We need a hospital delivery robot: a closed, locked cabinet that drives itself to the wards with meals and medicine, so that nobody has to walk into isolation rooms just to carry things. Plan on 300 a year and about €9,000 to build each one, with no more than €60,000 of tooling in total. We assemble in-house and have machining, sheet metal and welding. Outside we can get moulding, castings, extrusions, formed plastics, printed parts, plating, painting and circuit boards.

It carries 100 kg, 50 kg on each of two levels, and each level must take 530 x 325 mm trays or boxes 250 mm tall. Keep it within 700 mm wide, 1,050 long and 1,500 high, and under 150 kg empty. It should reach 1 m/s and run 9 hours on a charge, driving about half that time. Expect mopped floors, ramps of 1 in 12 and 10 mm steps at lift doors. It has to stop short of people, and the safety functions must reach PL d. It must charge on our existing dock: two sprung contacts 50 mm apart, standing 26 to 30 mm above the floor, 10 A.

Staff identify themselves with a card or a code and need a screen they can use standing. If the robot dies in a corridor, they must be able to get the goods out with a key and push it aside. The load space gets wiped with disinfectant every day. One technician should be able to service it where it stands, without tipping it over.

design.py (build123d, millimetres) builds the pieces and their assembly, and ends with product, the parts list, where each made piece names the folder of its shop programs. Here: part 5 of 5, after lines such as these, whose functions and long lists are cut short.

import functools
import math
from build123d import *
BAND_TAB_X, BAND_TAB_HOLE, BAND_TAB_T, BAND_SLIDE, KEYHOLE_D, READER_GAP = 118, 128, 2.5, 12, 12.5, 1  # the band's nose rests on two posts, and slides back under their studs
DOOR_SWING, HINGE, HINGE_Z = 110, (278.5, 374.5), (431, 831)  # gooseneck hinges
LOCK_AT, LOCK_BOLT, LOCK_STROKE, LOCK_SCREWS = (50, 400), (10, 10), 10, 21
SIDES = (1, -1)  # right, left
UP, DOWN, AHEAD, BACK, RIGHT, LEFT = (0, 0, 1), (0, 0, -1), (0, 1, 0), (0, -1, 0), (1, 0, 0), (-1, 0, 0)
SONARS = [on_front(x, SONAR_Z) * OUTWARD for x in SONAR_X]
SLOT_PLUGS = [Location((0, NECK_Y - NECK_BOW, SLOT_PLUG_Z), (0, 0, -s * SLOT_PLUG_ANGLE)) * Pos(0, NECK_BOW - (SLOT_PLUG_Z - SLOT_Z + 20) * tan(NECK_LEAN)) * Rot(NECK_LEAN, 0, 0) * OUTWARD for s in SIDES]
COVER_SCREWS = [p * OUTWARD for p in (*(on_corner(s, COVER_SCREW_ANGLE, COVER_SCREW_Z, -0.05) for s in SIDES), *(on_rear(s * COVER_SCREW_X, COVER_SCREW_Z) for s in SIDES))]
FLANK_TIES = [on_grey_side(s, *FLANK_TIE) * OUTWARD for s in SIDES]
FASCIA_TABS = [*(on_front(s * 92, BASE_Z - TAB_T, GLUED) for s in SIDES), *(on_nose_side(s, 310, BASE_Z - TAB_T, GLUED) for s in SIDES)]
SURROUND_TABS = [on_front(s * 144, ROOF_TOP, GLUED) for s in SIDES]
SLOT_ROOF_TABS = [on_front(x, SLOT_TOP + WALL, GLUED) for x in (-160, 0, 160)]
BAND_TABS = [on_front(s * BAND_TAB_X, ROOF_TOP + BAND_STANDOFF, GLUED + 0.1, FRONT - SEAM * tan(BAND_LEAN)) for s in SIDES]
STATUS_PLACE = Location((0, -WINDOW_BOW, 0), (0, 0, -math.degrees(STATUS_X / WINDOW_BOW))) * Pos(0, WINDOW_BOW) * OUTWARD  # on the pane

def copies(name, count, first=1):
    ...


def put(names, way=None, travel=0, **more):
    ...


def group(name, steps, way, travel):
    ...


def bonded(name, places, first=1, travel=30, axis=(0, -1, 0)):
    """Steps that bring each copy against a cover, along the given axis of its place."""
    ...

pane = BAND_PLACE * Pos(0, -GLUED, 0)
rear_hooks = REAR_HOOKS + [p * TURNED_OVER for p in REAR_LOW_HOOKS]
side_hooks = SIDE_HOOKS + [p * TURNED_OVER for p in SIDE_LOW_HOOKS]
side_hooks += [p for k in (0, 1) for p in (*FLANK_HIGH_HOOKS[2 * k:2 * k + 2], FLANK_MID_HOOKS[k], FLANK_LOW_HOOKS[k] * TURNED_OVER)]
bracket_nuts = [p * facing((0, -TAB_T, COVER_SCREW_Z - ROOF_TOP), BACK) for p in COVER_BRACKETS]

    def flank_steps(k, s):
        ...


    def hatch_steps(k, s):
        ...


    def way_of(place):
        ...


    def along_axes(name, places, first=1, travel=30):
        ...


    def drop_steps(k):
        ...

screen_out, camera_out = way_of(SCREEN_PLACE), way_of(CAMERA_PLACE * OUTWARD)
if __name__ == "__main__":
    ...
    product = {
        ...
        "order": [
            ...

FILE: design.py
            *group("head", [
                put("Roof plate-1"), put(copies("Deck post", 4) + copies("Front deck post", 2) + copies("Band standoff", 4) + copies("Antenna", 2), UP, 40), put(copies("Post screw", 6, 3), DOWN, 30),
                put(copies("Cover stud", 8) + copies("Cover stud", 2, 11) + copies("Roof grommet", 2) + ["Trunk grommet-1"], UP, 40),
                *(step for k, p in enumerate(bracket_nuts, 1) for step in group(f"bracket {k}", [put(f"Cover bracket-{k}"), put(f"Clinch nut-{4 + k}", way_of(p), 50)], UP, 80)), put(copies("High tab screw", 4, 3), UP, 130),
                *(put([f"Door switch-{k}", f"Door switch plunger-{k}"], DOWN, 70) for k in (1, 2)), put(copies("Door switch screw", 4), UP, 130),
                put(["Lock-1", "Lock bolt-1"], UP, 60), put(["Lock-2", "Lock bolt-2"], UP, 60), put(copies("Sensor bracket", 2) + ["Camera bracket-1"], UP, 40), put(copies("Head screw", 10), UP, 130),
                put("Depth camera-1", camera_out, 80), put("Card reader-1", AHEAD, 80), put(["Code reader-1", "Code reader lens-1"], AHEAD, 80),
                put(copies("Sensor screw", 2), [-v for v in camera_out], 60), put(copies("Sensor screw", 4, 3), path=[[0, -20, 0], [0, 0, 60]]),
                *drop_steps(1), *drop_steps(2), put(copies("Head screw", 4, 11), UP, 130),
                put("Screen support-1", UP, 40), put(copies("Support screw", 4), UP, 300),
            ], UP, 80),
            *(put(copies("Roof screw", 3, 1 + 3 * k), path=[[0, 0, -40], [s * 100, 0, 0]]) for k, s in enumerate(SIDES)),
            *group("fascia", [put("Fascia-1"), *bonded("Tab", FASCIA_TABS), put("Front lens-1", AHEAD, 200), put(copies("Front light strip", 2), BACK, 200), *along_axes("Slot plug", SLOT_PLUGS, travel=120)], AHEAD, 220),
            put(copies("Low tab screw", 4), DOWN, 120),
            *group("surround", [put("Surround-1"), put("Slot roof-1", DOWN, 30), *bonded("Tab", SURROUND_TABS + SLOT_ROOF_TABS, 5), *along_axes("Sonar", SONARS)], AHEAD, 250),
            put(copies("High tab screw", 2), UP, 300), *(put(f"Post screw-{k}", path=[[0, 0, 30], [s * 100, 0, 0]]) for k, s in enumerate(SIDES, 1)), *along_axes("Cover screw", COVER_SCREWS[:2]),
            {"group": "band", "steps": [put("Band-1"), put("Camera window-1", BACK, 150), *along_axes("Status lamp", [pane * STATUS_PLACE]), put("Band bridge-1", DOWN, 120), *bonded("Band tab", BAND_TABS, travel=150)]},
            put("@band", path=[[0, BAND_SLIDE, 0], [0, 0, 300]]), put(copies("High tab screw", 4, 7), UP, 300),
            put("Collar-1", UP, 160),
            *group("deck", [put("Deck-1"), put(["Power button-1", "Reset button-1", "Brake button-1"], UP, 50), put(copies("Button nut", 3), DOWN, 120)], UP, 260),
            put(copies("Deck washer", 6), UP, 200), put(copies("Deck screw", 6), UP, 200),
            put("Pedestal-1", UP, 170), put("Screen back-1", screen_out, 60), put("Screen plate-1", screen_out, 60), put(copies("Screen screw", 4) + ["Screen grommet-1"], screen_out, 60),
            *group("display", [put("Bezel-1"), put("Display-1", [-v for v in screen_out], 30)], screen_out, 60), put(copies("Display screw", 4), [-v for v in screen_out], 60),
            *group("front bumper", [put("Front carrier-1"), put("Front strip-1", AHEAD, 150)], DOWN, 120),
            *group("rear bumper", [
                put("Rear carrier-1"), put("Contact block-1", UP, 70), put(copies("Block screw", 2) + copies("Charging contact", 2), DOWN, 40),
                put(copies("Block nut", 2) + copies("Contact thin nut", 2), UP, 60), put(copies("Contact nut", 2), UP, 60), put("Rear strip-1", BACK, 140),
            ], DOWN, 120),
            put(copies("Bumper screw", 6), DOWN, 120),
            *flank_steps(1, 1), *flank_steps(2, -1),
            *group("pack", [
                put("Battery tray-1"), put(copies("Strap stud", 2), DOWN, 20), put("Battery-1", UP, 40),
                *group("strap", [put("Battery strap-1"), put("Battery pad-1", DOWN, 205)], UP, 205), put(copies("Strap nut", 2), UP, 205),
            ], BACK, 470),
            put(copies("Tray screw", 2), path=[[0, 0, 40], [0, -120, 0]]),
            *group("rear shell", [
                put("Rear shell-1"), *bonded("Rear hook", rear_hooks), *bonded("Side hook", side_hooks[:4]), *bonded("Bonded nut", FLANK_TIES, axis=(0, 0, -1)), put("Tail lens-1", BACK, 50), put(copies("Tail light strip", 2), AHEAD, 500),
                put("Rear sensor-1", BACK, 50), put("Rear sensor nut-1", AHEAD, 500), put(["Stop button-1", "Stop button head-1"], BACK, 50), put("Stop button nut-1", AHEAD, 500), put("Stop button contacts-1", AHEAD, 500),
            ], BACK, 520),
            *along_axes("Cover screw", COVER_SCREWS[2:], 3), *hatch_steps(1, 1), *hatch_steps(2, -1),
        ],
        "show": [
            {"move": {"roll": 600}, "seconds": 2},
            {"move": {"right lock": LOCK_STROKE, "left lock": LOCK_STROKE}, "seconds": 0.3},
            {"move": {"right door": DOOR_SWING, "left door": DOOR_SWING}, "seconds": 1.4},
            {"move": {"right door": 0, "left door": 0}, "seconds": 1.2},
            {"move": {"right lock": 0, "left lock": 0}, "seconds": 0.3},
            {"move": {"roll": 0}, "seconds": 1.5},
        ],
        "spec": {"grams": 120000, "volts": 25.6, "watts": 145, "run_hours": 9},
    }
